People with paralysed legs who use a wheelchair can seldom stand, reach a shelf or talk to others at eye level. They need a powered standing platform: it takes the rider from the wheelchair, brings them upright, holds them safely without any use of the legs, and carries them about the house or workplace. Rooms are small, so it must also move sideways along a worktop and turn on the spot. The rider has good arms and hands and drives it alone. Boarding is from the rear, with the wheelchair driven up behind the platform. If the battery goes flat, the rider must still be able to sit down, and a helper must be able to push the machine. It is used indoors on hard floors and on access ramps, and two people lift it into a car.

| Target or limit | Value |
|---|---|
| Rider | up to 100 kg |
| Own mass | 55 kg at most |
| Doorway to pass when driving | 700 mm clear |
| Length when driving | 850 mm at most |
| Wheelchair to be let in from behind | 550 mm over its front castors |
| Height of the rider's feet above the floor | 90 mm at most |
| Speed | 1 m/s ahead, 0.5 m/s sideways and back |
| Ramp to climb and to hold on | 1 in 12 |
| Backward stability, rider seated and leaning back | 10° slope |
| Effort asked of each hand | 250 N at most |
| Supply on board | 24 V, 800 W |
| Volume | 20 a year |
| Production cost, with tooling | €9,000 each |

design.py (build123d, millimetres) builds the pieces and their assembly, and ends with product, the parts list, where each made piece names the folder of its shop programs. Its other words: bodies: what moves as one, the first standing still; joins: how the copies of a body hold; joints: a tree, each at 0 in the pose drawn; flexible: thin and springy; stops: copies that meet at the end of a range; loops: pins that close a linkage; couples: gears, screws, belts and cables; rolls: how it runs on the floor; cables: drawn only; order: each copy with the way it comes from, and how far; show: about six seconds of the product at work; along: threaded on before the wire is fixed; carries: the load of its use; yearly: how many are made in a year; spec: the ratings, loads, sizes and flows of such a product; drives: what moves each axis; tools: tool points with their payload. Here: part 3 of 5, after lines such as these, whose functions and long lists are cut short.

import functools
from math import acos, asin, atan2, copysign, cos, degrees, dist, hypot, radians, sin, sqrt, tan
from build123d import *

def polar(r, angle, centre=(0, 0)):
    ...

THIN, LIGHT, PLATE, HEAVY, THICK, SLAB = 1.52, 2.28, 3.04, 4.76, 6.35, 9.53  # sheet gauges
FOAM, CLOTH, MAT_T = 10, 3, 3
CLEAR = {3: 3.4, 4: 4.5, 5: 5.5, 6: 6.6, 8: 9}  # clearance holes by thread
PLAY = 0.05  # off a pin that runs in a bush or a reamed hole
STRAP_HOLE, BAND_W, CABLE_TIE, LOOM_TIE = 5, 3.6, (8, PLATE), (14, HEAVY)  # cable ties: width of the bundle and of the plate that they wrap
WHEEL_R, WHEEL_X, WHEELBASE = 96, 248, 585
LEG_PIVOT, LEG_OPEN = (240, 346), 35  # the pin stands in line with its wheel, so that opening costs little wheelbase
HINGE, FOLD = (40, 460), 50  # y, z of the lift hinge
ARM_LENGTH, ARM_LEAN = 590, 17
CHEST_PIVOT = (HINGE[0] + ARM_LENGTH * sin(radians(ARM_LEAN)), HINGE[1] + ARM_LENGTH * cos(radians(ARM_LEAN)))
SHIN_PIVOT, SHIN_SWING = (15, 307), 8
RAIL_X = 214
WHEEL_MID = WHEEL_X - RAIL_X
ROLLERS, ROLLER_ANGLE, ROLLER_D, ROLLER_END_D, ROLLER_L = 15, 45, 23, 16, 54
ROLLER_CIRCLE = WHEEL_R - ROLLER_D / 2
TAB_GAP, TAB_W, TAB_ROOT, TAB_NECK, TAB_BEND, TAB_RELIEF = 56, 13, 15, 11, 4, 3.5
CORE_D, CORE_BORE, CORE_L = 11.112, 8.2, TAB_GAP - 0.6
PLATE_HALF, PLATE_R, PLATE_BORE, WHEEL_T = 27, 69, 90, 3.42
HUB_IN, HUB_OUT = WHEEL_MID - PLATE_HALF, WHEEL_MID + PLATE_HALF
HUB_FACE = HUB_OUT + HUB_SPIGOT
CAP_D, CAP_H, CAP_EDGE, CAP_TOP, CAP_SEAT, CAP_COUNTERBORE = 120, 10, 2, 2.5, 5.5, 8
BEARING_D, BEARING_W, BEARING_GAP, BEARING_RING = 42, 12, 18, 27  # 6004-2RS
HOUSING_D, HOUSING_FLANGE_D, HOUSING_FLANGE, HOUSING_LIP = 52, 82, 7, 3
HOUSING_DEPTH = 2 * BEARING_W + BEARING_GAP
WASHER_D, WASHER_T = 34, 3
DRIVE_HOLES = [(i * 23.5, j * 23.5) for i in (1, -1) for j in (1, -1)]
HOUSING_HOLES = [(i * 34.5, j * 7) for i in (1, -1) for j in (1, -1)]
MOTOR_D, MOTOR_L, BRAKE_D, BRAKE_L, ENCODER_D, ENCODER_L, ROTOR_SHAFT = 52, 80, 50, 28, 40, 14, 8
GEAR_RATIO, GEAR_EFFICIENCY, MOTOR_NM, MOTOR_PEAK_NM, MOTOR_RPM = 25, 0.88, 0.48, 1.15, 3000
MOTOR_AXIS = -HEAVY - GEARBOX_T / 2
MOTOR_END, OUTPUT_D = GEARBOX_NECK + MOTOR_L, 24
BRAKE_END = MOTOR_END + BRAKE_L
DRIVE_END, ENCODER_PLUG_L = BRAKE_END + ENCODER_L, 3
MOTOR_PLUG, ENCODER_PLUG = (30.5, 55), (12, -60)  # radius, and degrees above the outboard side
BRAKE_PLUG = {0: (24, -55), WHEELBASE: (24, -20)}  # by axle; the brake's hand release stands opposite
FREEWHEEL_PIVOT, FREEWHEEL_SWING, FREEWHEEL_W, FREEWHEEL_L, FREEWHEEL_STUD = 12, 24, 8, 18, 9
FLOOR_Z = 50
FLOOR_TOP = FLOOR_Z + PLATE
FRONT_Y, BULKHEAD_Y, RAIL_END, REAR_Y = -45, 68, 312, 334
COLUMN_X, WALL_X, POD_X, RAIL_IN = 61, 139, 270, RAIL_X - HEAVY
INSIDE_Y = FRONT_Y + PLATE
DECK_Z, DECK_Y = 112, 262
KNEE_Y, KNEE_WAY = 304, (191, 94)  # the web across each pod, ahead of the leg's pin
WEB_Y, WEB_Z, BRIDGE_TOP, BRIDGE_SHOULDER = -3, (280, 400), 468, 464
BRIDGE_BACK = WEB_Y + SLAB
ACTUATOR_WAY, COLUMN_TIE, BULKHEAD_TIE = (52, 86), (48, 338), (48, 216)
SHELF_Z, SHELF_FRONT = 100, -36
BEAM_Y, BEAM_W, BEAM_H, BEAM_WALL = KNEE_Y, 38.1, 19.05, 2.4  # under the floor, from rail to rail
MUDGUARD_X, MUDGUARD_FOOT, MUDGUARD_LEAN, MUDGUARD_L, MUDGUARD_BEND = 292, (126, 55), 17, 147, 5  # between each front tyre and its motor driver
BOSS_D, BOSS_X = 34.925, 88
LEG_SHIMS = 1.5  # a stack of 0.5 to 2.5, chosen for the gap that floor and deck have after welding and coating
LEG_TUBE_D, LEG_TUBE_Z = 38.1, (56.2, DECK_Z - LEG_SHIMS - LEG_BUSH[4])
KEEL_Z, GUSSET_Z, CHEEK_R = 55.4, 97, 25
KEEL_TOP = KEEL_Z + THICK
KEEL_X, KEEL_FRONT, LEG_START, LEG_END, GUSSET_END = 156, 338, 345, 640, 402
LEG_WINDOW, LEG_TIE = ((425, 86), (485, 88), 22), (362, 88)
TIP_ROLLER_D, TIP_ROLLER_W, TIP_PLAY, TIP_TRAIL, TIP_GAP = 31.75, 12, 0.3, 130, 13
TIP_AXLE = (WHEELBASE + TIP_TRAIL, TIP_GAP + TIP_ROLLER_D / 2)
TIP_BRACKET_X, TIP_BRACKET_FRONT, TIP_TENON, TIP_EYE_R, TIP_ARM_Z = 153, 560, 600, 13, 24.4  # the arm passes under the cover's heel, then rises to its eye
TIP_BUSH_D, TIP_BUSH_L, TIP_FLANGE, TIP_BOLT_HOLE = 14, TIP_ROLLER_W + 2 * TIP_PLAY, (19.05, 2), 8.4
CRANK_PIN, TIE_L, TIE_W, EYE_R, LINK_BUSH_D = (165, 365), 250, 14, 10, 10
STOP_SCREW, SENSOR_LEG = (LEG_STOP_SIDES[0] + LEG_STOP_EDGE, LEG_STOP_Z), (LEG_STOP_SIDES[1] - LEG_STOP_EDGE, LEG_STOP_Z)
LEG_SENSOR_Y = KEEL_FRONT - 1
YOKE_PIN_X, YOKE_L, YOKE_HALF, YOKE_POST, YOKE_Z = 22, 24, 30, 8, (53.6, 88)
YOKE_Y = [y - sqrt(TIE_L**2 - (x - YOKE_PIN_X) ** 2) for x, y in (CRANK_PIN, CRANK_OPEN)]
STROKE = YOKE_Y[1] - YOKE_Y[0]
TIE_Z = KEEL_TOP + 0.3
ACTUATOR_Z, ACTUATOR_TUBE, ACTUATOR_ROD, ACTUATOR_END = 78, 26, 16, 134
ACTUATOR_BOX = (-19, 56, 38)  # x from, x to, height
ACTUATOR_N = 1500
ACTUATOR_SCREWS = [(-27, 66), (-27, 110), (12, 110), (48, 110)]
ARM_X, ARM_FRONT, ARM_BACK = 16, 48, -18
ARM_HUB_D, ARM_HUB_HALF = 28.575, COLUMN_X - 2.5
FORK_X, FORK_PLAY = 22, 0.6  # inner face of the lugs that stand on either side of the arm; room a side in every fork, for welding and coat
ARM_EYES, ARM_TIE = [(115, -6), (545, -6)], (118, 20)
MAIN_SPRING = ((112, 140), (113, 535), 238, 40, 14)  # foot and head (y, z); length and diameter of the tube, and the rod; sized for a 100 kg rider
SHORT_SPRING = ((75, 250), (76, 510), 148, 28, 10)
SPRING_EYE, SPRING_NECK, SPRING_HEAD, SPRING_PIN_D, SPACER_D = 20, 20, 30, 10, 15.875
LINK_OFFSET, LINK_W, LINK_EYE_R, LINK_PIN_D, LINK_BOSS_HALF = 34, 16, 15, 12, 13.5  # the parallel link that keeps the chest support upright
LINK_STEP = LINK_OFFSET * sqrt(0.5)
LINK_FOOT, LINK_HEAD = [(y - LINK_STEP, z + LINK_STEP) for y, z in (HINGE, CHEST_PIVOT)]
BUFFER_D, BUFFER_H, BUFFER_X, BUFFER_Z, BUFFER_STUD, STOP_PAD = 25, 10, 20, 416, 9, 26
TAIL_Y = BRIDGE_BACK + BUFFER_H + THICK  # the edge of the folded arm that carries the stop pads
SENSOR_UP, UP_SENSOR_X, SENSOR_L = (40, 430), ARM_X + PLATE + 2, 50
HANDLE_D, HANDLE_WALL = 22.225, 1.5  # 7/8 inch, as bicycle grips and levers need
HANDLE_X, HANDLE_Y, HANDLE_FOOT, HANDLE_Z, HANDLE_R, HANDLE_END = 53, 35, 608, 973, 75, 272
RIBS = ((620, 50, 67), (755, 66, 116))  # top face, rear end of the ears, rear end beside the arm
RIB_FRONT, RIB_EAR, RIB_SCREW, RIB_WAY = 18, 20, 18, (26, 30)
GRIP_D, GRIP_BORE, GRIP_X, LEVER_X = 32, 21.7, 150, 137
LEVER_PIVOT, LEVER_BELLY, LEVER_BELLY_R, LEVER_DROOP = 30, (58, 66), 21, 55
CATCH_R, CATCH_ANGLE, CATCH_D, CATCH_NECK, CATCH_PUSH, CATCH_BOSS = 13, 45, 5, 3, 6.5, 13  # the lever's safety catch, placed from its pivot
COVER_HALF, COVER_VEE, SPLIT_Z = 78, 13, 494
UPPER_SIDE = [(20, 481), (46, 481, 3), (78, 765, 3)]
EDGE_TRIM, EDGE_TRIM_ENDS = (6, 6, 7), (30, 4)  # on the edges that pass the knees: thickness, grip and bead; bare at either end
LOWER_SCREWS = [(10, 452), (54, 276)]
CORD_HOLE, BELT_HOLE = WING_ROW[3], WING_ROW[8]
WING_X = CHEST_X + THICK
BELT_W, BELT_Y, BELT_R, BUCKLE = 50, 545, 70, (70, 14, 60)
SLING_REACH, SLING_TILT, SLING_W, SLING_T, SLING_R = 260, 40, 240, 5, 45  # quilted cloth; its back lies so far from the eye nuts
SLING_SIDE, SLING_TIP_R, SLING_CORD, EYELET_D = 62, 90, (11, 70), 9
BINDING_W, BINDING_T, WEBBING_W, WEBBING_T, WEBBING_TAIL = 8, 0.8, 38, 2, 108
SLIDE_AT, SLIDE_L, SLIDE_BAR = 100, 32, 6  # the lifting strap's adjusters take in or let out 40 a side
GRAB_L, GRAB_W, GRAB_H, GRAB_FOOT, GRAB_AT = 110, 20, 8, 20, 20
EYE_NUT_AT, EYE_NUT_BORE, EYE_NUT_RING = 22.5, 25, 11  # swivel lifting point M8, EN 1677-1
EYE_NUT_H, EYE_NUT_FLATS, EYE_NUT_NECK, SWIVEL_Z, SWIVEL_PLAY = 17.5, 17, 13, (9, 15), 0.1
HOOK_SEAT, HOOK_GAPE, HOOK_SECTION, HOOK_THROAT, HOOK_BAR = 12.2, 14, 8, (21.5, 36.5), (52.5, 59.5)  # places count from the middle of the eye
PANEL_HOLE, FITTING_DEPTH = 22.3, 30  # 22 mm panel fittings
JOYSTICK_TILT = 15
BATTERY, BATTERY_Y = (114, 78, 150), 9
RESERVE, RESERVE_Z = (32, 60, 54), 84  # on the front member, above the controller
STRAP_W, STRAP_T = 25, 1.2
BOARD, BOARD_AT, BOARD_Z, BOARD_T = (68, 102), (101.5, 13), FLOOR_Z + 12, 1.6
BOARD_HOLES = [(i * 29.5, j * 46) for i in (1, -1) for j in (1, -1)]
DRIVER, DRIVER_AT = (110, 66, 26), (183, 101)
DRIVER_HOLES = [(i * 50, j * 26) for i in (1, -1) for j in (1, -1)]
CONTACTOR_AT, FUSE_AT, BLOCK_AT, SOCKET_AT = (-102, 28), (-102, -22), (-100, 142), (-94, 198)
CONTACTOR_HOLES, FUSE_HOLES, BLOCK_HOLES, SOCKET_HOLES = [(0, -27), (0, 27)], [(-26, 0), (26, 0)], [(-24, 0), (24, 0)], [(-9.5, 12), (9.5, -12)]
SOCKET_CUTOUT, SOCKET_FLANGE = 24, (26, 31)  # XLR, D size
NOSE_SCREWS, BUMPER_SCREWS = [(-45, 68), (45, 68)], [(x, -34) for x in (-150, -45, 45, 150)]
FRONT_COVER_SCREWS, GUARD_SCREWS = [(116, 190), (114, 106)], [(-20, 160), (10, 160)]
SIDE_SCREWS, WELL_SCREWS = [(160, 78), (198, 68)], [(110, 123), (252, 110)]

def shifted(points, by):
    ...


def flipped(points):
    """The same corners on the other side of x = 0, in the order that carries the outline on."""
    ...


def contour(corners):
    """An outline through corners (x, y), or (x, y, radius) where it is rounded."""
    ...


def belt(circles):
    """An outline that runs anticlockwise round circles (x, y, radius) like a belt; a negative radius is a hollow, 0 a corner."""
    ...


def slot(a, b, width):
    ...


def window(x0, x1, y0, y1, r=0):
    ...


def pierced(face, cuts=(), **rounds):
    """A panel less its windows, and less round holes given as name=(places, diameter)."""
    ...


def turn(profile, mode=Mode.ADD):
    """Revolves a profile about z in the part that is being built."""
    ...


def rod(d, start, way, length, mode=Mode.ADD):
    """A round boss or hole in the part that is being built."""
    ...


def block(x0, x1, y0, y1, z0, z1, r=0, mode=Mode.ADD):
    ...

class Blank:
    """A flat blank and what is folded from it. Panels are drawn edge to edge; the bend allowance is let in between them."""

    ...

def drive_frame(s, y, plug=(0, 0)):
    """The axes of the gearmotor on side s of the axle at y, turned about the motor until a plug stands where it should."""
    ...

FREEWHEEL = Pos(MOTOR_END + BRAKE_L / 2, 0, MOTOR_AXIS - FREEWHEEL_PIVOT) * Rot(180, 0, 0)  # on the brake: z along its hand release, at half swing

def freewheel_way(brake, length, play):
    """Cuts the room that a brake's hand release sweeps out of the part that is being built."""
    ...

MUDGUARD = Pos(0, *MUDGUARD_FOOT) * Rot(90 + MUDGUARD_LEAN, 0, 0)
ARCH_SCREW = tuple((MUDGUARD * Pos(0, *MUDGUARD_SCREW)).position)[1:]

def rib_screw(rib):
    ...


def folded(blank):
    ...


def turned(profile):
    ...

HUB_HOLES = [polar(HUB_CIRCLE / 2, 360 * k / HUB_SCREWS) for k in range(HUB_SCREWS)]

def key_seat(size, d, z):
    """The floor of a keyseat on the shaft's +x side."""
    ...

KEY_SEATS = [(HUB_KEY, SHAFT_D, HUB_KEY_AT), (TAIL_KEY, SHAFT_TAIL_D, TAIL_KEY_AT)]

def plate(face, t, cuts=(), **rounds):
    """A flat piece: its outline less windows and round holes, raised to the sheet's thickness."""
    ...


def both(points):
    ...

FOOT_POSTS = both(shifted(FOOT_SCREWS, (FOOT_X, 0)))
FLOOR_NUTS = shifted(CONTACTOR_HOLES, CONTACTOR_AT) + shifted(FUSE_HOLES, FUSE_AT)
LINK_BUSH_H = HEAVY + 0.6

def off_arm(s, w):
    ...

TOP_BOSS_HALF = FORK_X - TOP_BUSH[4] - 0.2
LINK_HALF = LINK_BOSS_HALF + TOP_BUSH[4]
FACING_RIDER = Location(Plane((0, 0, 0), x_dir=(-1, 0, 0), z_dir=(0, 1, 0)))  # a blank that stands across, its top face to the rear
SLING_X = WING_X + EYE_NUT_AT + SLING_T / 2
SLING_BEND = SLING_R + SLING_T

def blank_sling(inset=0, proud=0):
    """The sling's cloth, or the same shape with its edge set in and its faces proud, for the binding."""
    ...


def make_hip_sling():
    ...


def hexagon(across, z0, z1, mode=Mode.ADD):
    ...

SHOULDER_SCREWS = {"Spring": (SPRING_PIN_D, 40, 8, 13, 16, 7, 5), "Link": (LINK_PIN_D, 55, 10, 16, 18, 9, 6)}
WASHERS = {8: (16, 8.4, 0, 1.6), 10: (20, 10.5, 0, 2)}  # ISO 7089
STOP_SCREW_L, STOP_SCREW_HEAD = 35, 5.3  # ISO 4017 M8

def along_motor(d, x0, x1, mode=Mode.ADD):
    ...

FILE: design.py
def make_brake():
    with BuildPart() as brake:
        along_motor(BRAKE_D, MOTOR_END, BRAKE_END)
        rod(8, (BRAKE_END, 0, MOTOR_AXIS + BRAKE_PLUG[0][0]), (-1, 0, 0), 14)
        along_motor(ROTOR_SHAFT + 0.2, MOTOR_END, BRAKE_END, Mode.SUBTRACT)
        freewheel_way(Location(), FREEWHEEL_L, 0)
        with Locations(FREEWHEEL):
            Cylinder(1.5, FREEWHEEL_W + 2, rotation=(90, 0, 0))
    return brake.part


def make_brake_release():
    half = FREEWHEEL_W / 2
    with BuildPart() as release:
        extrude(Plane.XZ * pierced(belt([(0, 0, half), (half, FREEWHEEL_L, 0), (-half, FREEWHEEL_L, 0)]), pivot=([(0, 0)], 3.1)), half, both=True)
        rod(5, (0, 0, FREEWHEEL_L), (0, 0, -1), FREEWHEEL_STUD + 2, Mode.SUBTRACT)
    return release.part


def make_freewheel_handle(stalk):
    with BuildPart() as handle:
        turn([(0, -FREEWHEEL_STUD), (5, -FREEWHEEL_STUD, 0.5), (5, 0), (7, 0), (7, stalk), (0, stalk)])
        with Locations((0, 0, stalk)):
            Sphere(7)
    return handle.part


def make_encoder():
    with BuildPart() as encoder:
        along_motor(ENCODER_D, BRAKE_END, DRIVE_END)
        rod(8, (DRIVE_END, 0, MOTOR_AXIS + ENCODER_PLUG[0]), (1, 0, 0), ENCODER_PLUG_L)
        along_motor(ROTOR_SHAFT + 0.2, BRAKE_END, DRIVE_END - 3, Mode.SUBTRACT)
    return encoder.part


ROD_END = YOKE_Y[0] - YOKE_L / 2


def make_actuator():
    """In the product's x and y, its axis at z = 0."""
    x0, x1, h = ACTUATOR_BOX
    with BuildPart() as actuator:
        extrude(Plane.XZ.offset(-FRONT_Y) * window(x0 - 15, x1 + 2, -h / 2 - 2, h / 2 + 20, 4), 4, dir=(0, -1, 0))
        extrude(Plane.XZ.offset(-FRONT_Y) * window(x0, x1, -h / 2, h / 2, 8), 38, dir=(0, 1, 0))
        rod(34, (x1 - 18, FRONT_Y, 0), (0, 1, 0), 106)
        rod(ACTUATOR_TUBE, (0, FRONT_Y, 0), (0, 1, 0), ACTUATOR_END - FRONT_Y)
        rod(ACTUATOR_ROD + 0.2, (0, ACTUATOR_END, 0), (0, -1, 0), 2 * STROKE - 10, Mode.SUBTRACT)
        for x, z in ACTUATOR_SCREWS:
            rod(CLEAR[4], (x, FRONT_Y, z - ACTUATOR_Z), (0, -1, 0), 4, Mode.SUBTRACT)
    return actuator.part


def make_actuator_rod():
    with BuildPart() as ram:
        rod(ACTUATOR_ROD, (0, ROD_END, 0), (0, -1, 0), STROKE + 55)
        rod(8, (0, ROD_END, 0), (0, -1, 0), 16, Mode.SUBTRACT)
    return ram.part


def spring_eye(rod_d):
    rod(rod_d + SPRING_PIN_D, (-SPRING_EYE / 2, 0, 0), (1, 0, 0), SPRING_EYE)
    rod(SPRING_PIN_D + 0.05, (-SPRING_EYE / 2, 0, 0), (1, 0, 0), SPRING_EYE, Mode.SUBTRACT)


def make_spring_tube(spring):
    """From its foot eye up along z."""
    top, d, rod_d = spring[2:]
    with BuildPart() as tube:
        turn([(0, 7), (rod_d + 2, 7), (rod_d + 2, SPRING_NECK), (d, SPRING_NECK, 2), (d, top, 2), (rod_d + 0.2, top),
            (rod_d + 0.2, top - 10), (d - 4, top - 10), (d - 4, SPRING_NECK + 6), (0, SPRING_NECK + 6)])
        spring_eye(rod_d)
    return tube.part


def release_at(spring):
    """Where the release cable's sheath stands on the head."""
    return 0, spring[3] / 2 + 8, -SPRING_HEAD

def make_spring_rod(spring):
    """The rod with its piston and release head, from the head's eye down."""
    top, d, rod_d = spring[2:]
    piston, reach = top - 10 - dist(*spring[:2]), release_at(spring)[1]
    with BuildPart() as ram:
        turn([(0, piston - 8), (d - 4.2, piston - 8), (d - 4.2, piston), (rod_d, piston), (rod_d, -20), (0, -20)])
        block(-SPRING_EYE / 2, SPRING_EYE / 2, -SPRING_EYE / 2, SPRING_EYE / 2, -SPRING_HEAD, -7)
        block(-4, 4, 0, reach + 4, -SPRING_HEAD, 3 - SPRING_HEAD)
        block(-3, 3, 0, reach + 3, -13, -9)
        spring_eye(rod_d)
    return ram.part


def make_buffer():
    return turned([(0, -BUFFER_STUD), (6, -BUFFER_STUD), (6, 0), (BUFFER_D, 0), (BUFFER_D, BUFFER_H, 1), (0, BUFFER_H)])


COVER_EDGE = [Vector(0, y, z) for y, z, _ in UPPER_SIDE[1:]]


def make_edge_trim():
    """Along z; the sheet's edge lies at y = 0, and the bead toward +y."""
    t, grip, bead = EDGE_TRIM
    half = [(THIN / 2, 0), (THIN / 2, -grip), (t / 2, -grip, 1), (t / 2, bead, t / 2 - 0.2)]
    return plate(contour(both(half)), (COVER_EDGE[1] - COVER_EDGE[0]).length - sum(EDGE_TRIM_ENDS))


def make_sensor(length):
    """Its sensing face is z = 0."""
    return turned([(0, 0), (8, 0, 0.5), (8, length, 0.5), (0, length)])


def make_grip():
    reach = HANDLE_END - GRIP_X
    plug = [(GRIP_BORE + 2, reach + 4), (GRIP_BORE + 1, reach + 2.5), (GRIP_BORE - 1, reach + 2.5), (GRIP_BORE - 2, reach + 4)]
    return turned([(GRIP_BORE, 0), (GRIP_D, 0, 2), (GRIP_D, reach + 4, 3), *plug, (0, reach + 4), (0, reach), (GRIP_BORE, reach)])


def make_grommet(hole, bore, t):
    return turned([(bore, -t - 2), (hole - 1, -t - 2), (hole + 1, -t), (hole, -t), (hole, 0), (hole + 3, 0), (hole + 3, 1.5, 1), (bore, 1.5)])


def make_cable_tie(width, t):
    """Round cables of 6 mm that run along x on a plate whose face is z = 0."""
    with BuildPart() as tie:
        loop = pierced(window(-width / 2 - STRAP_T, width / 2 + STRAP_T, -t - STRAP_T, 6.2 + STRAP_T, STRAP_T), [window(-width / 2, width / 2, -t, 6.2)])
        extrude(Plane.YZ * loop, BAND_W / 2, both=True)
    return tie.part


LEVER_ADJUSTER = (-23, 0, LEVER_PIVOT + 11)
CATCH_AT = polar(CATCH_R, CATCH_ANGLE, (0, LEVER_PIVOT))
CATCH = Location(Plane((CATCH_AT[0], 0, CATCH_AT[1]), z_dir=(0, 1, 0)))


def make_lever_perch():
    """x runs outward along the handle, z toward the blade."""
    with BuildPart() as perch:
        rod(30, (-8, 0, 0), (1, 0, 0), 16)
        block(-13, 7, -6, 6, 10, LEVER_PIVOT + 16, 2)
        rod(CATCH_D + 6, CATCH.position - (0, CATCH_BOSS, 0), (0, 1, 0), 2 * CATCH_BOSS)
        block(-7, 16, -3.2, 3.2, LEVER_PIVOT - 11, LEVER_PIVOT + 16, mode=Mode.SUBTRACT)
        rod(CATCH_D + 0.1, CATCH.position - (0, CATCH_BOSS, 0), (0, 1, 0), 2 * CATCH_BOSS, Mode.SUBTRACT)
        rod(5, (0, -6, LEVER_PIVOT), (0, 1, 0), 12)
        rod(8, LEVER_ADJUSTER, (1, 0, 0), 10)
        rod(HANDLE_D, (-14, 0, 0), (1, 0, 0), 28, Mode.SUBTRACT)
    return perch.part


LEVER_PULL = degrees(atan2(LEVER_BELLY[1] - LEVER_PIVOT, LEVER_BELLY[0]) + asin((LEVER_PIVOT - GRIP_D / 2 - LEVER_BELLY_R) / dist((0, LEVER_PIVOT),
    LEVER_BELLY)))


def make_lever_blade():
    outline = belt([(0, LEVER_PIVOT, 6), (30, 33, -13), (*LEVER_BELLY, LEVER_BELLY_R), (84, 62, 3.5), (58, 69, -18), (24, 36, 16), (-4, LEVER_PIVOT + 12, 3)])
    keyhole = slot(CATCH_AT, polar(CATCH_R, CATCH_ANGLE + LEVER_PULL + 2, (0, LEVER_PIVOT)), CATCH_NECK + 1)
    with BuildPart() as blade:
        extrude(Plane.XZ * pierced(outline, [keyhole], pivot=([(0, LEVER_PIVOT)], 5.1), catch=([CATCH_AT], CATCH_D + 0.1)), 3, both=True)
    return blade.part


def make_lever_catch():
    """A cross pin that fills the blade's keyhole. Pressed in, it brings its neck there; its spring, inside the perch, throws it back once the blade is let go."""
    collar, button, (neck, shank) = -CATCH_BOSS, CATCH_BOSS + CATCH_PUSH, (CATCH_PUSH - 3.5, CATCH_PUSH + 3.5)
    return turned([(0, collar - 1.5), (CATCH_D + 2, collar - 1.5), (CATCH_D + 2, collar), (CATCH_D, collar), (CATCH_D, neck), (CATCH_NECK, neck),
        (CATCH_NECK, shank), (CATCH_D, shank), (CATCH_D, button), (2 * CATCH_D, button), (2 * CATCH_D, button + 3, 1), (0, button + 3)])


CLAMP_STUD = 32


def make_clamp_lever():
    with BuildPart() as lever:
        turn([(0, -CLAMP_STUD), (8, -CLAMP_STUD), (8, 0), (14, 0), (14, 6), (19, 6), (19, 24, 2), (0, 24)])
        extrude(Plane.XZ * contour([(0, 12), (66, 24, 3), (66, 31, 3), (0, 22)]), 5, both=True)
    return lever.part


EYE_AT, EYE_SHANK = 12, 12  # the eye's middle above its collar


def make_eye_bolt():
    with BuildPart() as bolt:
        turn([(0, -EYE_SHANK), (5, -EYE_SHANK), (5, 0), (11, 0), (11, 3), (5, 5.5), (0, 5.5)])
        with Locations((0, 0, EYE_AT)):
            Torus(7, 2, rotation=(90, 0, 0))
    return bolt.part


def make_eye_nut():
    """The core of a swivel lifting point. Its screw draws the hexagon tight against the wing, and the ring turns on its neck."""
    low, high = SWIVEL_Z
    with BuildPart() as nut:
        hexagon(EYE_NUT_FLATS, 0, low)
        turn([(0, low), (EYE_NUT_NECK, low), (EYE_NUT_NECK, high), (EYE_NUT_FLATS, high), (EYE_NUT_FLATS, EYE_NUT_H, 0.5), (0, EYE_NUT_H)])
        rod(8, (0, 0, 0), (0, 0, 1), EYE_NUT_H, Mode.SUBTRACT)
    return nut.part


def make_eye_ring():
    with BuildPart() as ring:
        with Locations((0, 0, EYE_NUT_AT)):
            Torus((EYE_NUT_BORE + EYE_NUT_RING) / 2, EYE_NUT_RING / 2, rotation=(90, 0, 0))
        rod(EYE_NUT_BORE, (0, 0, 0), (0, 0, 1), SWIVEL_Z[1] - SWIVEL_PLAY)
        split(bisect_by=Plane.XY.offset(SWIVEL_Z[0] + SWIVEL_PLAY))
        rod(EYE_NUT_NECK + SWIVEL_PLAY, (0, 0, 0), (0, 0, 1), EYE_NUT_AT, Mode.SUBTRACT)
    return ring.part


def make_snap_hook():
    """x runs from the middle of the eye toward the webbing."""
    half, wide, (bar, end) = HOOK_GAPE / 2, WEBBING_W / 2 + 1, HOOK_BAR
    crown, heel = HOOK_SEAT + half, HOOK_THROAT[1] + 4
    shank = half + HOOK_SECTION
    outline = belt([(crown, 0, shank), (heel - 2, -shank, 0), (bar - 5, -wide - 1, 5), (end - 5, -wide - 1, 5),
        (end - 5, wide + 1, 5), (bar - 5, wide + 1, 5), (heel - 2, shank, 0)])
    return plate(outline, SLING_T, [belt([(crown, 0, half), (heel, -half, 0), (heel, half, 0)]), window(*HOOK_THROAT, 0, wide),
        window(bar - 2 * WEBBING_T, bar, -wide, wide, 0.9)])


def make_hook_keeper():
    return plate(window(HOOK_THROAT[0] - 2, HOOK_THROAT[1] + 4, HOOK_GAPE / 2 - 0.5, HOOK_GAPE / 2), SLING_T)


def make_strap_slide():
    """A three-bar slide on both layers of the webbing, which run along x. Their weave over its middle bar is drawn straight"""
    half, wide, skin = SLIDE_L / 2, WEBBING_W / 2, WEBBING_T + 1.5
    with BuildPart() as slide:
        block(-half, half, -wide - 4, wide + 4, -skin, SLING_T + skin, 3)
        for z in (-WEBBING_T, SLING_T):
            block(-half, half, -wide, wide, z, z + WEBBING_T, mode=Mode.SUBTRACT)
        for s in (1, -1):
            block(s * SLIDE_BAR / 2, s * (half - SLIDE_BAR), -wide, wide, -skin, SLING_T + skin, mode=Mode.SUBTRACT)
    return slide.part


def make_lifting_strap():
    """It runs right round the sling; each end passes its hook and comes back through a slide, which sets its length."""
    t, bar, lap, inner = WEBBING_T, SLING_REACH - HOOK_BAR[0], SLING_REACH - SLIDE_AT - WEBBING_TAIL, SLING_X - SLING_T
    half = [(SLING_X + t, -t, SLING_BEND + t), (SLING_X + t, bar + t, t), (inner - t, bar + t, t), (inner - t, lap), (inner, lap),
        (inner, bar), (SLING_X, bar), (SLING_X, 0, SLING_BEND)]
    with BuildPart() as strap:
        extrude(Plane.XZ * contour(both(half)), WEBBING_W / 2, both=True)
    return strap.part


def make_sling_binding():
    tape, *cuts = folded(blank_sling(-BINDING_T, BINDING_T)), folded(blank_sling(BINDING_W, 2 * BINDING_T)), make_hip_sling(), make_lifting_strap()
    with BuildPart() as binding:
        add(tape)
        for cut in cuts:
            add(cut, mode=Mode.SUBTRACT)
    return binding.part


def make_sling_handle():
    """A loop of webbing along x, on cloth whose face is z = 0."""
    under = both([(GRAB_L / 2, 0), (GRAB_L / 2 - GRAB_FOOT, 0, 6), (WEBBING_W / 2, GRAB_H, 6)])
    with BuildPart() as handle:
        extrude(Plane.XZ * contour(under + shifted(under[::-1], (0, WEBBING_T))), GRAB_W / 2, both=True)
    return handle.part


def make_eyelet():
    """Set in cloth whose face is z = 0. Its washer is left off"""
    return turned([(EYELET_D - 2, -SLING_T), (EYELET_D, -SLING_T), (EYELET_D, 0), (EYELET_D + 5, 0), (EYELET_D + 5, 1, 0.5), (EYELET_D - 2, 1, 0.5)])


def blank_belt():
    """One half of the belt: from the buckle round to a wing. The blank's x runs to the rider's left, its top face looks forward."""
    corner, reach = WING_X - BELT_R, BELT_Y - CLOTH - BELT_R - BELT_HOLE[0]
    blank = Blank(window(BUCKLE[0] / 2 - 14, corner, -BELT_W / 2, BELT_W / 2), CLOTH, BELT_R)
    end = contour([(corner, -BELT_W / 2), (corner + reach + 14, -BELT_W / 2, 10), (corner + reach + 14, BELT_W / 2, 10), (corner, BELT_W / 2)])
    blank.flange(0, (corner, BELT_W / 2), (corner, -BELT_W / 2), 90, pierced(end, stud=([(corner + reach, 0)], CLEAR[5])))
    return blank


def make_torso_belt():
    return folded(blank_belt())


def make_buckle():
    w, t, h = BUCKLE
    with BuildPart() as buckle:
        block(-w / 2, w / 2, -h / 2, h / 2, (CLOTH - t) / 2, (CLOTH + t) / 2, 8)
        for s in (1, -1):
            block(s * (w / 2 - 14), s * w, -BELT_W / 2 - 0.5, BELT_W / 2 + 0.5, 0, CLOTH, mode=Mode.SUBTRACT)
    return buckle.part


def make_panel_fitting(head):
    """A 22 mm fitting: its head stands on z = 0, its threaded body hangs below."""
    return turned([(0, -FITTING_DEPTH), (18, -FITTING_DEPTH), (18, -14), (22, -14), (22, 0), *head, (0, head[-1][1])])


def make_leg_switch():
    with BuildPart() as switch:
        add(make_panel_fitting([(26, 0), (26, 3)]))
        block(-3, 3, -11, 11, 3, 12, 2)
    return switch.part


STICK_BALL, STICK_D = 14, 6


def make_joystick_base():
    with BuildPart() as base:
        add(make_panel_fitting([(36, 0), (36, 4), (24, 12)]))
        Sphere(STICK_BALL / 2 + 0.05, mode=Mode.SUBTRACT)
        mouth = STICK_D / cos(radians(JOYSTICK_TILT))
        turn([(0, 0), (mouth, 0), (mouth + 26 * tan(radians(JOYSTICK_TILT)), 13), (0, 13)], Mode.SUBTRACT)
    return base.part


def make_joystick():
    with BuildPart() as stick:
        Sphere(STICK_BALL / 2)
        turn([(0, 0), (STICK_D, 0), (STICK_D, 20), (16, 24), (26, 44), (26, 54, 3), (0, 54)])
    return stick.part


def make_gland():
    with BuildPart() as gland:
        turn([(0, -8), (12, -8), (12, 7), (16.7, 7), (16.7, 17), (12, 22), (0, 22)])
        hexagon(15, 0, 3.5)
        Hole(3.5)
    return gland.part


def make_unit(body, flange, screws, d=4, round_body=False):
    """A bought box (length, width, height) on a mounting flange (length, width, thickness)."""
    with BuildPart() as unit:
        block(-flange[0] / 2, flange[0] / 2, -flange[1] / 2, flange[1] / 2, 0, flange[2], 3)
        block(-body[0] / 2, body[0] / 2, -body[1] / 2, body[1] / 2, 0, body[2], body[0] / 2 - 0.5 if round_body else 2)
        with Locations(*screws):
            Hole(CLEAR[d] / 2)
    return unit.part


DRIVER_PLUGS = [(0, 8), (10, 8), (-10, 8), (21, 11), (-21, 11), (32, 6), (-32, 6), (39, 6), (-39, 6)]  # place and width: signal, encoders, motors, and the supply at either end
DRIVER_PLUG_X, DRIVER_PLUG_H = 14, 5


def make_motor_driver():
    with BuildPart() as driver:
        add(make_unit((DRIVER[0] - 22, DRIVER[1], DRIVER[2]), (*DRIVER[:2], 3), DRIVER_HOLES))
        for x, w in DRIVER_PLUGS:
            block(x - w / 2, x + w / 2, DRIVER[1] / 2, DRIVER[1] / 2 + DRIVER_PLUG_H, DRIVER_PLUG_X - 5, DRIVER_PLUG_X + 5)
        for y in range(-24, 25, 8):
            block(-DRIVER[0] / 2, DRIVER[0] / 2, y - 2, y + 2, DRIVER[2] - 5, DRIVER[2], mode=Mode.SUBTRACT)
    return driver.part


def make_charge_socket():
    with BuildPart() as socket:
        w, h = SOCKET_FLANGE
        block(-w / 2, w / 2, -h / 2, h / 2, 0, 2, 3)
        rod(SOCKET_CUTOUT - 0.4, (0, 0, 0), (0, 0, -1), 24)
        rod(19, (0, 0, 2), (0, 0, -1), 16, Mode.SUBTRACT)
        with Locations(*flipped(SOCKET_HOLES)):
            Hole(CLEAR[3] / 2)
    return socket.part


BATTERY_PLUG = (-3, 92, 3)  # y, height, and how far the socket stands out on the right


def make_battery():
    w, d, h = BATTERY
    with BuildPart() as battery:
        block(-w / 2, w / 2, -d / 2, d / 2, 0, h, 6)
        block(-w / 2 - BATTERY_PLUG[2], 0, BATTERY_PLUG[0] - 14, BATTERY_PLUG[0] + 14, BATTERY_PLUG[1] - 16, BATTERY_PLUG[1] + 16, 1)
    return battery.part


def make_reserve_battery():
    w, d, h = RESERVE
    with BuildPart() as reserve:
        block(-w / 2, w / 2, 0, d, 0, h, 2)
    return reserve.part


def make_battery_strap():
    d, h = BATTERY[1] / 2, BATTERY[2]
    with BuildPart() as strap:
        extrude(Plane.YZ * pierced(window(-d - STRAP_T, d + STRAP_T, -PLATE - STRAP_T, h + STRAP_T, STRAP_T), [window(-d, d, -PLATE, h)]),
            STRAP_W / 2, both=True)
    return strap.part


# ================================================================ where each copy lies, in the order of assembly
# Screws without a lock nut, and the knobs on the pins, go in with medium thread locker.
PLACES, BODIES, JOINS, JOINTS, ORDER = {}, {"base": []}, [], [], []
LOOPS, COUPLES, DRIVES, STOPS, TYRES = [], [], [], [], []
UP, DOWN, AHEAD, BEHIND = (0, 0, 1), (0, 0, -1), (0, -1, 0), (0, 1, 0)
SIDES = ((1, "left"), (-1, "right"))


def xyz(v):
    return [round(c, 4) + 0 for c in Vector(v)]


def way_of(place, local=UP):
    return xyz((place * Pos(*local)).position - place.position)


def aim(at, way):
    return Location(Plane(at, z_dir=way))


def outward(s, x, y=0, z=0):
    """z points away from the middle on side s, and x to the rear."""
    return Location(Plane((s * x, y, z), x_dir=BEHIND, z_dir=(s, 0, 0)))


def lengthwise(s, x, t):
    """A plate drawn in y and z, whose inner face lies x from the middle."""
    return Location(Plane.YZ.offset(x if s > 0 else -x - t))


def crosswise(y, t):
    return Location(Plane.XZ.offset(-y - t))


def level(s, z, t):
    """A plate drawn in x and y for the left side; on the right it is turned over."""
    return Pos(0, 0, z) if s > 0 else Pos(0, 0, z + t) * Rot(0, 180, 0)


def copy(name, place, body):
    PLACES.setdefault(name, []).append(place)
    BODIES.setdefault(body, []).append(f"{name}-{len(PLACES[name])}")
    return BODIES[body][-1]


def step(steps, copies, way=None, travel=0, **more):
    steps.append({"put": copies, **({"from": xyz(way), "travel": travel} if way else {}), **more})
    return copies


def put(steps, name, place, body="base", way=None, travel=0, **more):
    return step(steps, [copy(name, place, body)], way, travel, **more)[0]


def drive_in(steps, name, places, body="base", travel=30):
    """Screws, nuts and the like, which come in along their own axis."""
    return step(steps, [copy(name, place, body) for place in places], way_of(places[0]), travel)


def bring(steps, name, group, way=None, travel=0, **more):
    steps.append({"group": name, "steps": group})
    step(steps, ["@" + name], way, travel, **more)


def join(how, piece, *others):
    JOINS.extend([piece, other, how] for other in others)


def rivet(piece, places, steps=ORDER, body="base", travel=12):
    join("crimp", piece, *drive_in(steps, "Rivet nut", places, body, travel))


def melt_in(piece, size, places, steps, body):
    join("press", piece, *drive_in(steps, f"Insert M{size}", places, body))


def hinge(name, on, moves, at, axis, **more):
    JOINTS.append({"name": name, "type": "hinge", "on": on, "moves": moves, "at": xyz(at), "axis": xyz(axis), **more})


# ---------------------------------------------------------------- the base is welded; all seams are MIG fillets
floor = put(ORDER, "Floor plate", Pos(0, 0, FLOOR_Z))
bulkhead = put(ORDER, "Bulkhead", crosswise(BULKHEAD_Y, PLATE), way=UP, travel=180)
columns = [put(ORDER, "Column plate", lengthwise(s, COLUMN_X, PLATE), way=UP, travel=440) for s, _ in SIDES]
shelf = put(ORDER, "Battery shelf", Pos(0, 0, SHELF_Z), way=AHEAD, travel=130)
web = put(ORDER, "Column web", crosswise(WEB_Y, PLATE), way=AHEAD, travel=60)
bridge = put(ORDER, "Column bridge", crosswise(WEB_Y, SLAB), way=AHEAD, travel=60)
front = put(ORDER, "Front member", crosswise(FRONT_Y, PLATE), way=UP, travel=440)
join("weld", floor, bulkhead, front, *columns)
join("weld", web, bridge)
join("weld", shelf, bulkhead)
for column in columns:
    join("weld", column, bulkhead, shelf, web, bridge, front)
walls, tabs, seats, mudguards = [], [], [], []
for (s, side), column in zip(SIDES, columns):
    join("weld", put(ORDER, "Spring cheek", lengthwise(s, ARM_X, PLATE), way=BEHIND, travel=70), bulkhead, floor)
    join("weld", put(ORDER, "Link lug", lengthwise(s, FORK_X, HEAVY), way=UP, travel=70), bridge)
    join("weld", put(ORDER, "Hinge boss", outward(s, COLUMN_X + PLATE, *HINGE), way=(s, 0, 0), travel=30), column)
    seats += drive_in(ORDER, "Shin seat", [outward(s, COLUMN_X + PLATE, *SHIN_PIVOT)])
    join("weld", column, seats[-1], *drive_in(ORDER, "Cover post", [outward(s, COLUMN_X + PLATE, *at) for at in LOWER_SCREWS]))
    walls.append(put(ORDER, "Inner wall", lengthwise(s, WALL_X, PLATE), way=UP, travel=200))
    rail = put(ORDER, "Side rail", lengthwise(s, RAIL_IN, HEAVY), way=UP, travel=130)
    join("weld", walls[-1], floor, front, bulkhead)
    join("weld", rail, floor, front)
    mudguards.append(put(ORDER, f"Mudguard {side}", MUDGUARD, way=(s, 0, 0), travel=70))
    join("weld", mudguards[-1], rail)
    knee = put(ORDER, "Pivot web", crosswise(KNEE_Y, HEAVY) * level(s, 0, HEAVY), way=UP, travel=80)
    join("weld", knee, rail, walls[-1], floor)
    join("weld", put(ORDER, "Pivot deck", level(s, DECK_Z, THICK), way=UP, travel=40), rail, walls[-1], knee)
    tabs.append(put(ORDER, "Cover tab", lengthwise(s, POD_X - PLATE, PLATE), way=UP, travel=40))
join("weld", floor, *tabs, *drive_in(ORDER, "Foot post", [Pos(*at, FLOOR_TOP) for at in FOOT_POSTS]))
join("weld", put(ORDER, "Rear beam", Pos(0, BEAM_Y, FLOOR_Z - BEAM_H / 2), way=DOWN, travel=30), floor)

rivet(floor, [aim((*at, FLOOR_Z), DOWN) for at in BUMPER_SCREWS])
rivet(floor, [Pos(*at, FLOOR_TOP) for at in FLOOR_NUTS])
rivet(front, [aim((x, FRONT_Y, z), AHEAD) for x, z in ACTUATOR_SCREWS])
rivet(bulkhead, [aim((x, BULKHEAD_Y, z), AHEAD) for x, z in shifted(BLOCK_HOLES, BLOCK_AT)])
rivet(bulkhead, [aim((x, BULKHEAD_Y + PLATE, z), BEHIND) for x, z in both(FRONT_COVER_SCREWS)])
for (s, _), wall, tab, mudguard in zip(SIDES, walls, tabs, mudguards):
    rivet(wall, [outward(-s, -WALL_X, *at) for at in WELL_SCREWS])
    rivet(tab, [outward(s, POD_X, *at) for at in SIDE_SCREWS])
    rivet(mudguard, [outward(s, MUDGUARD_X, *ARCH_SCREW)])
drive_in(ORDER, "Wide grommet", [aim((x, KNEE_Y, z), AHEAD) for x, z in both([KNEE_WAY])], travel=10)
drive_in(ORDER, "Grommet", [outward(1, COLUMN_X + PLATE, *ACTUATOR_WAY)], travel=10)
join("press", floor, *step(ORDER, [copy("Standoff", Pos(x, y, FLOOR_Z), "base") for x, y in shifted(BOARD_HOLES, BOARD_AT)], DOWN, 20))

# ---------------------------------------------------------------- rear legs
leg_plates = []
for s, side in SIDES:
    on_web = lambda at, y, way=BEHIND: aim((s * at[0], y, at[1]), way)
    group = []
    stop_screw = put(group, "Stop screw", on_web(STOP_SCREW, KEEL_FRONT - STOP_SCREW_HEAD))
    put(group, "Nut M8", on_web(STOP_SCREW, KNEE_Y + HEAVY), way=AHEAD, travel=25)
    bring(ORDER, f"{side} stop screw", group, BEHIND, 30)
    drive_in(ORDER, "Leg sensor", [on_web(SENSOR_LEG, LEG_SENSOR_Y, AHEAD)], travel=45)
    drive_in(ORDER, "Sensor nut", [on_web(SENSOR_LEG, KNEE_Y + HEAVY)], travel=35)

    body, group, pivot = f"{side} leg", [], Pos(s * LEG_PIVOT[0], LEG_PIVOT[1])
    keel = put(group, "Leg keel", level(s, KEEL_Z, THICK), body)
    tube = put(group, "Leg tube", pivot * Pos(0, 0, LEG_TUBE_Z[0]), body, UP, 20)
    leg_plate = put(group, "Leg plate", lengthwise(s, RAIL_IN, HEAVY), body, UP, 90)
    leg_stop = put(group, "Leg stop", crosswise(KEEL_FRONT, THICK) * level(s, 0, THICK), body, AHEAD, 20)
    leg_plates.append(leg_plate)
    join("weld", keel, tube, leg_plate, leg_stop)
    join("weld", put(group, "Leg gusset", level(s, GUSSET_Z, HEAVY), body, UP, 40), tube, leg_plate)
    join("weld", put(group, "Anti-tip bracket", lengthwise(s, TIP_BRACKET_X, THICK), body, (-s, 0, 0), 20), keel)
    for z, turn_over in zip(LEG_TUBE_Z, (180, 0)):
        join("press", tube, *drive_in(group, "Leg bush", [pivot * Pos(0, 0, z) * Rot(turn_over, 0, 0)], body))
    tip_axle, tip_body = outward(-s, -TIP_BRACKET_X, *TIP_AXLE), f"{side} anti-tip roller"
    bolted = []
    put(bolted, "Anti-tip bush", tip_axle, body)
    put(bolted, "Anti-tip roller", tip_axle * Pos(0, 0, TIP_PLAY), tip_body, (s, 0, 0), 20)
    drive_in(bolted, "Cap screw M8x35", [tip_axle * Pos(0, 0, TIP_BUSH_L + TIP_FLANGE[1])], body, 40)
    bring(group, tip_body, bolted, (-s, 0, 0), 30)
    for piece, x in (("Washer M8", THICK), ("Lock nut M8", THICK + WASHERS[8][3])):
        drive_in(group, piece, [outward(s, TIP_BRACKET_X + x, *TIP_AXLE)], body, 20)
    hinge(tip_body, body, tip_body, (tip_axle * Pos(0, 0, TIP_BUSH_L / 2)).position, (1, 0, 0))
    bring(ORDER, f"{side} leg frame", group, BEHIND, 100)
    put(ORDER, "Leg shims", pivot * Pos(0, 0, DECK_Z - LEG_SHIMS), way=(s, 0, 0), travel=50)
    drive_in(ORDER, "Leg pin", [pivot * Pos(0, 0, FLOOR_TOP)], travel=100)
    drive_in(ORDER, "Washer M12", [pivot * Pos(0, 0, FLOOR_Z) * Rot(180, 0, 0)])
    drive_in(ORDER, "Lock nut M12", [pivot * Pos(0, 0, FLOOR_Z - 2.5) * Rot(180, 0, 0)], travel=20)
    hinge(f"{side} leg", "base", body, (s * LEG_PIVOT[0], LEG_PIVOT[1], LEG_TUBE_Z[1]), (0, 0, -s), range=[0, LEG_OPEN])
    STOPS.append({"joint": body, "at": 0, "between": [leg_stop, stop_screw]})

# One actuator drives the yoke rearward, and the tie rods push both legs open.
# Its 1500 N give each leg 66 N m when shut, where the leverage is least; meanwhile the brakes are off and the rear wheels roll along.
actuator = step(ORDER, [copy("Leg actuator", Pos(0, 0, ACTUATOR_Z), "base"), copy("Actuator rod", Pos(0, 0, ACTUATOR_Z), "yoke")], AHEAD, 270)
drive_in(ORDER, "Button screw M4x12", [aim((x, FRONT_Y - 4, z), AHEAD) for x, z in ACTUATOR_SCREWS])
put(ORDER, "Yoke", Pos(0, YOKE_Y[0] + YOKE_L / 2) * Rot(90, 0, 0), "yoke", UP, 100)
drive_in(ORDER, "Cap screw M8x35", [aim((0, YOKE_Y[0] + YOKE_L / 2, ACTUATOR_Z), BEHIND)], "yoke", 36)
for s, side in SIDES:
    a, b = (s * YOKE_PIN_X, YOKE_Y[0]), (s * CRANK_PIN[0], CRANK_PIN[1])
    put(ORDER, "Tie rod", Pos(*a, TIE_Z) * Rot(0, 0, degrees(atan2(b[1] - a[1], b[0] - a[0]))), f"{side} tie rod", UP, 100)
    hinge(f"{side} tie rod", "yoke", f"{side} tie rod", (*a, TIE_Z + HEAVY / 2), UP)
    LOOPS.append({"between": [f"{side} tie rod", f"{side} leg"], "at": [*b, TIE_Z + HEAVY / 2], "axis": UP})
    for at, body in ((a, "yoke"), (b, f"{side} leg")):
        drive_in(ORDER, "Link bush", [Pos(*at, KEEL_TOP)], body, 80)
        drive_in(ORDER, "Button screw M6x14", [Pos(*at, KEEL_TOP + LINK_BUSH_H + 1.5)], body, 80)
shoe = put(ORDER, "Guide shoe", Pos(0, YOKE_Y[0], YOKE_Z[0] - HEAVY), "yoke", DOWN, 20)
drive_in(ORDER, "Button screw M6x14", [aim((0, YOKE_Y[0], YOKE_Z[0] - HEAVY), DOWN)], "yoke", 20)
JOINTS.append({"name": "spread", "type": "slide", "on": "base", "moves": "yoke", "at": [0, ACTUATOR_END, ACTUATOR_Z],
    "axis": BEHIND, "range": [0, round(STROKE, 1)]})
STOPS += [{"joint": "spread", "at": 0, "between": [leg_stop, stop_screw]}, {"joint": "spread", "at": round(STROKE, 1), "between": [shoe, floor]}]
DRIVES.append({"joint": "spread", "by": actuator, "rated": ACTUATOR_N, "peak": 1700, "speed": 6, "brake": True})


# ---------------------------------------------------------------- wheel drives
def freewheel_at(s, y):
    """The hand release of a brake that is working. Thrown over, it holds the brake off without power, so that a helper can push the rider back to a seat."""
    return drive_frame(s, y, BRAKE_PLUG[y]) * FREEWHEEL * Rot(0, -FREEWHEEL_SWING / 2, 0)

def fit_wheel(name, s, y, carrier):
    """The motor points toward the middle of the machine; the rollers on top form an X as seen from above."""
    toward, out, hand = 1 if y == 0 else -1, (s, 0, 0), s if y == 0 else -s
    drive = drive_frame(s, y)
    wheel, body, rotor_body = Location(Plane((s * RAIL_X, y, WHEEL_R), x_dir=DOWN, z_dir=out)), f"{name} wheel", f"{name} rotor"
    unit = [copy("Gearbox", drive, carrier)] + [copy(piece, drive_frame(s, y, plug), carrier)
        for piece, plug in (("Motor", MOTOR_PLUG), ("Brake", BRAKE_PLUG[y]), ("Encoder", ENCODER_PLUG))]
    unit += [copy("Motor rotor", drive, rotor_body), copy("Gearbox output", wheel, body)]
    lever, freewheel = freewheel_at(s, y), f"{name} freewheel"
    release = copy("Brake release", lever, freewheel)
    step(ORDER, [*unit, release], path=[[-(HEAVY + 0.5) * s, 0, 0], [0, 0, 150]])
    drive_in(ORDER, "Button screw M6x14", [drive * Pos(*at) for at in DRIVE_HOLES], carrier, 70)  # drawn tight through the housing's flange, once that has centred the gearbox

    group, inward = [], (-s, 0, 0)
    put(group, "Bearing housing", drive, carrier)  # the outer rings slide in, and lie between its lip and the gearbox's pilot
    inner_rings = []
    for z in (HOUSING_DEPTH - BEARING_W, 0):
        rings = step(group, [copy("Bearing outer ring", drive * Pos(0, 0, z), carrier), copy("Bearing inner ring", wheel * Pos(0, 0, z), body)], inward, 50)
        inner_rings.append(rings[1])
        if z:
            step(group, [copy("Bearing spacer", drive * Pos(0, 0, BEARING_W), carrier), copy("Bearing sleeve", wheel * Pos(0, 0, BEARING_W), body)], inward, 40)
    shaft = put(group, "Wheel shaft", wheel, body, inward, 75)
    join("press", shaft, *inner_rings)
    put(group, "Hub spacer", wheel * Pos(0, 0, HOUSING_DEPTH), body, out, 30)
    for piece, seat in zip(("Hub key", "Drive key"), KEY_SEATS):
        put(group, piece, wheel * key_seat(*seat), body, DOWN, 12)
    bring(ORDER, f"{name} axle", group, out, 60)
    drive_in(ORDER, "Button screw M6x12", [drive * Pos(x, y, HOUSING_FLANGE) for x, y in HOUSING_HOLES], carrier, 70)

    group, side_plate = [], "Wheel plate A" if hand > 0 else "Wheel plate B"
    put(group, "Wheel hub", wheel, body)
    inner = wheel * Pos(0, 0, HUB_IN) * Rot(180, 0, 0)
    drive_in(group, side_plate, [inner], body)
    drive_in(group, "Button screw M4x10", [inner * Pos(x, y, WHEEL_T) for x, y in HUB_HOLES], body)
    drive_in(group, side_plate, [wheel * Pos(0, 0, HUB_OUT)], body)
    hinge(body, carrier, body, (s * WHEEL_X, y, WHEEL_R), (1, 0, 0))
    tyre = []
    for k in range(ROLLERS):
        spoke = wheel * Rot(0, 0, 360 * k / ROLLERS)
        axle, roller_body = spoke * Pos(ROLLER_CIRCLE, 0, WHEEL_MID) * Rot(-hand * ROLLER_ANGLE, 0, 0), f"{name} roller {k + 1}"
        moulded = []
        core, roller = put(moulded, "Roller core", axle, roller_body), put(moulded, "Roller", axle, roller_body, way_of(axle), CORE_L + 1)
        join("overmould", roller, core)
        put(moulded, "Roller sleeve", axle, body, way_of(axle), TAB_GAP + 1)
        bring(group, roller_body, moulded, way_of(spoke, (1, 0, 0)), 30)
        drive_in(group, "Roller bolt", [axle * Rot(180, 0, 0) * Pos(0, 0, TAB_GAP / 2 + WHEEL_T)], body, 73)
        drive_in(group, "Lock nut M5", [axle * Pos(0, 0, TAB_GAP / 2 + WHEEL_T)], body, 12)
        hinge(roller_body, body, roller_body, axle.position, way_of(axle))
        tyre.append(roller)
    bring(ORDER, f"{name} mecanum wheel", group, out, 80)
    drive_in(ORDER, "End washer", [wheel * Pos(0, 0, HUB_FACE)], body)
    drive_in(ORDER, "Axle screw", [wheel * Pos(0, 0, HUB_FACE + WASHER_T)], body)
    drive_in(ORDER, "Hub cap", [wheel * Pos(0, 0, HUB_OUT + WHEEL_T)], body)
    drive_in(ORDER, "Cap screw M4x16", [wheel * Pos(x, y, HUB_OUT + WHEEL_T + CAP_SEAT) for x, y in HUB_HOLES], body)

    hinge(rotor_body, carrier, rotor_body, (drive * Pos(MOTOR_END, 0, MOTOR_AXIS)).position, (0, toward, 0))
    hinge(freewheel, carrier, freewheel, lever.position, way_of(lever, BEHIND), range=[0, FREEWHEEL_SWING], holds_by=[release, unit[2]])
    STOPS.extend({"joint": freewheel, "at": at, "between": [release, unit[2]]} for at in (0, FREEWHEEL_SWING))
    COUPLES.append({"follows": rotor_body, "drive": body, "ratio": GEAR_RATIO * hand, "between": unit[4:], "unit": True})
    gain = GEAR_RATIO * GEAR_EFFICIENCY
    DRIVES.append({"joint": body, "by": [unit[1], unit[4]], "rated": round(MOTOR_NM * gain, 1), "peak": round(MOTOR_PEAK_NM * gain, 1),
        "speed": 6 * MOTOR_RPM / GEAR_RATIO, "brake": True})
    TYRES.append([body, *tyre])


for s, side in SIDES:
    fit_wheel(f"front {side}", s, 0, "base")
    fit_wheel(f"rear {side}", s, WHEELBASE, f"{side} leg")

# ---------------------------------------------------------------- electrics in the base
for s, _ in SIDES:
    driver = outward(s, RAIL_X, *DRIVER_AT) * Rot(0, 0, 90 - 90 * s)
    put(ORDER, "Motor driver", driver, way=UP, travel=120)
    drive_in(ORDER, "Button screw M4x8", [driver * Pos(x, y, 3) for x, y in DRIVER_HOLES])
put(ORDER, "Controller board", Pos(*BOARD_AT, BOARD_Z), path=[[0, 0, 4], [0, -2.5, 0], [0, 0, 196]])
drive_in(ORDER, "Cap screw M3x6", [Pos(x, y, BOARD_Z + BOARD_T) for x, y in shifted(BOARD_HOLES, BOARD_AT)], travel=200)
join("glue", front, put(ORDER, "Reserve battery", Pos(BOARD_AT[0], INSIDE_Y, RESERVE_Z), way=UP, travel=150))
for piece, place, screws in (("Contactor", Pos(*CONTACTOR_AT, FLOOR_TOP), CONTACTOR_HOLES), ("Main fuse", Pos(*FUSE_AT, FLOOR_TOP), FUSE_HOLES),
        ("Terminal block", crosswise(BULKHEAD_Y, 0) * Pos(*BLOCK_AT), BLOCK_HOLES)):
    drive_in(ORDER, piece, [place], travel=130)
    drive_in(ORDER, "Button screw M4x12", [place * Pos(x, y, 3) for x, y in screws], travel=70)
socket = Pos(SOCKET_AT[0], BULKHEAD_Y + PLATE, SOCKET_AT[1]) * FACING_RIDER
drive_in(ORDER, "Charge socket", [socket])
drive_in(ORDER, "Button screw M3x6", [socket * Pos(x, y, 2) for x, y in flipped(SOCKET_HOLES)])
battery_at = Pos(0, BATTERY_Y, SHELF_Z + PLATE)
battery = put(ORDER, "Battery", battery_at, path=[[0, 0, 24], [0, -120, 0]])
join("tie", put(ORDER, "Battery strap", battery_at, in_place="wound"), battery, shelf)
for (s, side), leg_plate in zip(SIDES, leg_plates):
    join("tie", put(ORDER, "Loom tie", outward(-s, -RAIL_IN, *LEG_TIE), f"{side} leg", in_place="wound"), leg_plate)
join("tie", put(ORDER, "Cable tie", outward(-1, -COLUMN_X, *COLUMN_TIE) * Rot(0, 0, 90), in_place="wound"), columns[0])
join("tie", put(ORDER, "Cable tie", crosswise(BULKHEAD_Y, 0) * Pos(*BULKHEAD_TIE) * Rot(0, 0, 90), in_place="wound"), bulkhead)

# ---------------------------------------------------------------- lift arm with its handles
ARM = Location(Plane((0, *HINGE), x_dir=(0, sin(radians(ARM_LEAN)), cos(radians(ARM_LEAN))), z_dir=(1, 0, 0)))
group = []
arm_plates = [put(group, "Arm plate", ARM * Pos(0, 0, -ARM_X - PLATE), "arm")]
strips = step(group, [copy("Arm strip", ARM * Pos(0, w) * Rot(90, 0, 0), "arm") for w in (ARM_FRONT, ARM_BACK + LIGHT)], (1, 0, 0), 40)
arm_plates.append(put(group, "Arm plate", ARM * Pos(0, 0, ARM_X), "arm", (1, 0, 0), 20))
hub, top_boss = step(group, [copy("Arm hub", ARM, "arm"), copy("Top boss", ARM * Pos(ARM_LENGTH, 0), "arm")], (1, 0, 0), 90)
ribs = step(group, [copy(piece, Pos(0, 0, rib[0]), "arm") for piece, rib in zip(("Lower rib", "Upper rib"), RIBS)], AHEAD, 90)
unfolded = Pos(0, *HINGE) * Rot(FOLD, 0, 0) * Pos(0, *HINGE).inverse()
stop_pads = drive_in(group, "Stop pad", [unfolded * crosswise(TAIL_Y, 0) * Pos(x, BUFFER_Z) for x in (-BUFFER_X, BUFFER_X)], "arm", 20)
for arm_plate, stop_pad in zip(arm_plates, stop_pads):
    join("weld", arm_plate, *strips, hub, top_boss, *ribs, stop_pad)
handles = step(group, [copy("Handle", Pos(s * HANDLE_X, HANDLE_Y, HANDLE_FOOT) * Rot(0, 0, 90 - 90 * s), "arm") for s, _ in SIDES], UP, 160)
for (s, _), handle in zip(SIDES, handles):
    join("weld", handle, *ribs)
    join("press", hub, *drive_in(group, "Hinge bush", [outward(s, ARM_HUB_HALF, *HINGE)], "arm"))
    join("press", top_boss, *drive_in(group, "Top bush", [outward(s, TOP_BOSS_HALF, *CHEST_PIVOT)], "arm"))
    drive_in(group, "Eye bolt", [outward(s, ARM_X + PLATE, *off_arm(*at)) * Rot(0, 0, -s * ARM_LEAN) for at in ARM_EYES], "arm")
    step(group, [copy("Lock nut M5", outward(-s, -ARM_X, *off_arm(*at)), "arm") for at in ARM_EYES], path=[[-12 * s, 0, 0], way_of(ARM, (0, -40, 0))])
    for piece, rib in zip(ribs, RIBS):
        rivet(piece, [outward(s, COVER_HALF - THIN - 0.1, *rib_screw(rib))], group, "arm")
drive_in(group, "Grommet", [Pos(*at, rib[0]) for rib in RIBS for at in both([RIB_WAY])], "arm", 10)
drive_in(ORDER, "Buffer", [aim((s * BUFFER_X, BRIDGE_BACK, BUFFER_Z), BEHIND) for s, _ in SIDES], travel=80)
bring(ORDER, "lift arm", group, (0, 1, 0.2), 120)
put(ORDER, "Hinge pin", outward(1, 0, *HINGE), way=(1, 0, 0), travel=200)
for s, _ in SIDES:
    drive_in(ORDER, "Wide washer", [outward(s, BOSS_X, *HINGE)])
    drive_in(ORDER, "Hinge knob", [outward(s, BOSS_X + 2, *HINGE)])
drive_in(ORDER, "Upright sensor", [outward(1, UP_SENSOR_X, *SENSOR_UP)], travel=50)
drive_in(ORDER, "Sensor nut", [outward(1, COLUMN_X + PLATE, *SENSOR_UP)])


def pin_through(kind, at, body, eye, half, spacer_way=BEHIND):
    """Two spacers beside an eye, a shoulder screw from the left, and its washer and lock nut."""
    _, length, thread, tail = SHOULDER_SCREWS[kind][:4]
    step(ORDER, [copy(f"{kind} spacer", outward(s, eye + FORK_PLAY - PLAY, *at), body) for s, _ in SIDES], spacer_way, 60)
    drive_in(ORDER, f"{kind} pin", [outward(1, half, *at)], body, length + tail + 2)
    drive_in(ORDER, f"Washer M{thread}", [outward(-1, length - half, *at)], body, tail + 2)
    drive_in(ORDER, f"Lock nut M{thread}", [outward(-1, length - half + WASHERS[thread][3], *at)], body, tail)


for name, spring in (("Short", SHORT_SPRING), ("Main", MAIN_SPRING)):
    foot, head = Vector(0, *spring[0]), Vector(0, *spring[1])
    along, tube_body, rod_body = (head - foot).normalized(), f"{name.lower()} spring", f"{name.lower()} spring rod"
    places = [Location(Plane(end, x_dir=(1, 0, 0), z_dir=along)) for end in (foot, head)]
    gas_spring = step(ORDER, [copy(f"{name} spring", places[0], tube_body), copy(f"{name} spring rod", places[1], rod_body)], BEHIND, 110)
    for at, body in zip(spring, ("base", "arm")):
        pin_through("Spring", at, body, SPRING_EYE / 2, ARM_X + PLATE)
    hinge(tube_body, "base", tube_body, foot, (1, 0, 0))
    JOINTS.append({"name": rod_body, "type": "slide", "on": tube_body, "moves": rod_body, "at": xyz(foot + along * spring[2]), "axis": xyz(-along)})
    LOOPS.append({"between": [rod_body, "arm"], "at": xyz(head), "axis": [1, 0, 0]})
folded_head = polar(dist(HINGE, MAIN_SPRING[1]), degrees(atan2(MAIN_SPRING[1][1] - HINGE[1], MAIN_SPRING[1][0] - HINGE[0])) - FOLD, HINGE)
SPRING_STROKE = int(10 * (dist(*MAIN_SPRING[:2]) - dist(MAIN_SPRING[0], folded_head))) / 10
JOINTS[-1].update(range=[0, SPRING_STROKE], holds_by=gas_spring[::-1])
hinge("lift", "base", "arm", (0, *HINGE), (-1, 0, 0), range=[0, FOLD])
# Upright, both springs have run out against their own damped ends, so the link spacers only locate the arm.
STOPS += [{"joint": "lift", "at": 0, "between": [arm_plates[1], "Link spacer-1"]}, {"joint": "lift", "at": FOLD, "between": [stop_pads[1], "Buffer-1"]}]

group = []
link = put(group, "Parallel link", Pos(-HEAVY / 2, -LINK_STEP, LINK_STEP) * ARM, "link")
bosses = drive_in(group, "Link boss", [outward(1, 0, *at) for at in (LINK_FOOT, LINK_HEAD)], "link")
join("weld", link, *bosses)
for boss, at in zip(bosses, (LINK_FOOT, LINK_HEAD)):
    for s, _ in SIDES:
        join("press", boss, *drive_in(group, "Top bush", [outward(s, LINK_BOSS_HALF, *at)], "link"))
bring(ORDER, "bushed link", group, way_of(ARM, (1, 0, 0)), ARM_LENGTH + 40)
pin_through("Link", LINK_FOOT, "base", LINK_HALF, FORK_X + HEAVY, AHEAD)
join("tie", put(ORDER, "Cable tie", ARM * Pos(*ARM_TIE, ARM_X + PLATE), "arm", in_place="wound"), arm_plates[1])
hinge("link", "base", "link", (0, *LINK_FOOT), (-1, 0, 0))
LOOPS.append({"between": ["link", "chest"], "at": [0, *LINK_HEAD], "axis": [1, 0, 0]})

# A lever can't be pulled until the thumb has pressed its catch, so that taking hold of the grips frees nothing.
for (s, side), handle in zip(SIDES, handles):
    lever = Location(Plane((s * LEVER_X, HANDLE_Y, HANDLE_Z), x_dir=(s, 0, 0), z_dir=(0, -sin(radians(LEVER_DROOP)), -cos(radians(LEVER_DROOP)))))
    button = lever * CATCH * Rot(90 + 90 * s, 0, 0)
    unit = [copy("Lever perch", lever, "arm"), copy("Lever blade", lever, f"{side} lever"), copy("Lever catch", button, f"{side} catch")]
    perch, blade, catch = step(ORDER, unit, (s, 0, 0), 170)
    grip = drive_in(ORDER, "Grip", [outward(s, GRIP_X, HANDLE_Y, HANDLE_Z)], "arm", 130)[0]
    join("clamp", handle, perch)
    join("press", handle, grip)
    JOINTS.append({"name": f"{side} catch", "type": "slide", "on": "arm", "moves": f"{side} catch", "at": xyz(button.position),
        "axis": way_of(button, DOWN), "range": [0, CATCH_PUSH], "holds_by": "hand"})
    STOPS += [{"joint": f"{side} catch", "at": at, "between": [catch, perch]} for at in (0, CATCH_PUSH)]
    hinge(f"{side} lever", "arm", f"{side} lever", (lever * Pos(0, 0, LEVER_PIVOT)).position,
        way_of(lever, BEHIND), range=[0, round(LEVER_PULL, 1)], holds_by="hand", after={f"{side} catch": CATCH_PUSH})
    STOPS += [{"joint": f"{side} lever", "at": 0, "between": [blade, perch]}, {"joint": f"{side} lever", "at": round(LEVER_PULL, 1), "between": [blade, grip]}]

# ---------------------------------------------------------------- chest support and control unit
put(ORDER, "Chest pin", outward(1, 0, *CHEST_PIVOT), "chest", (1, 0, 0), 70)
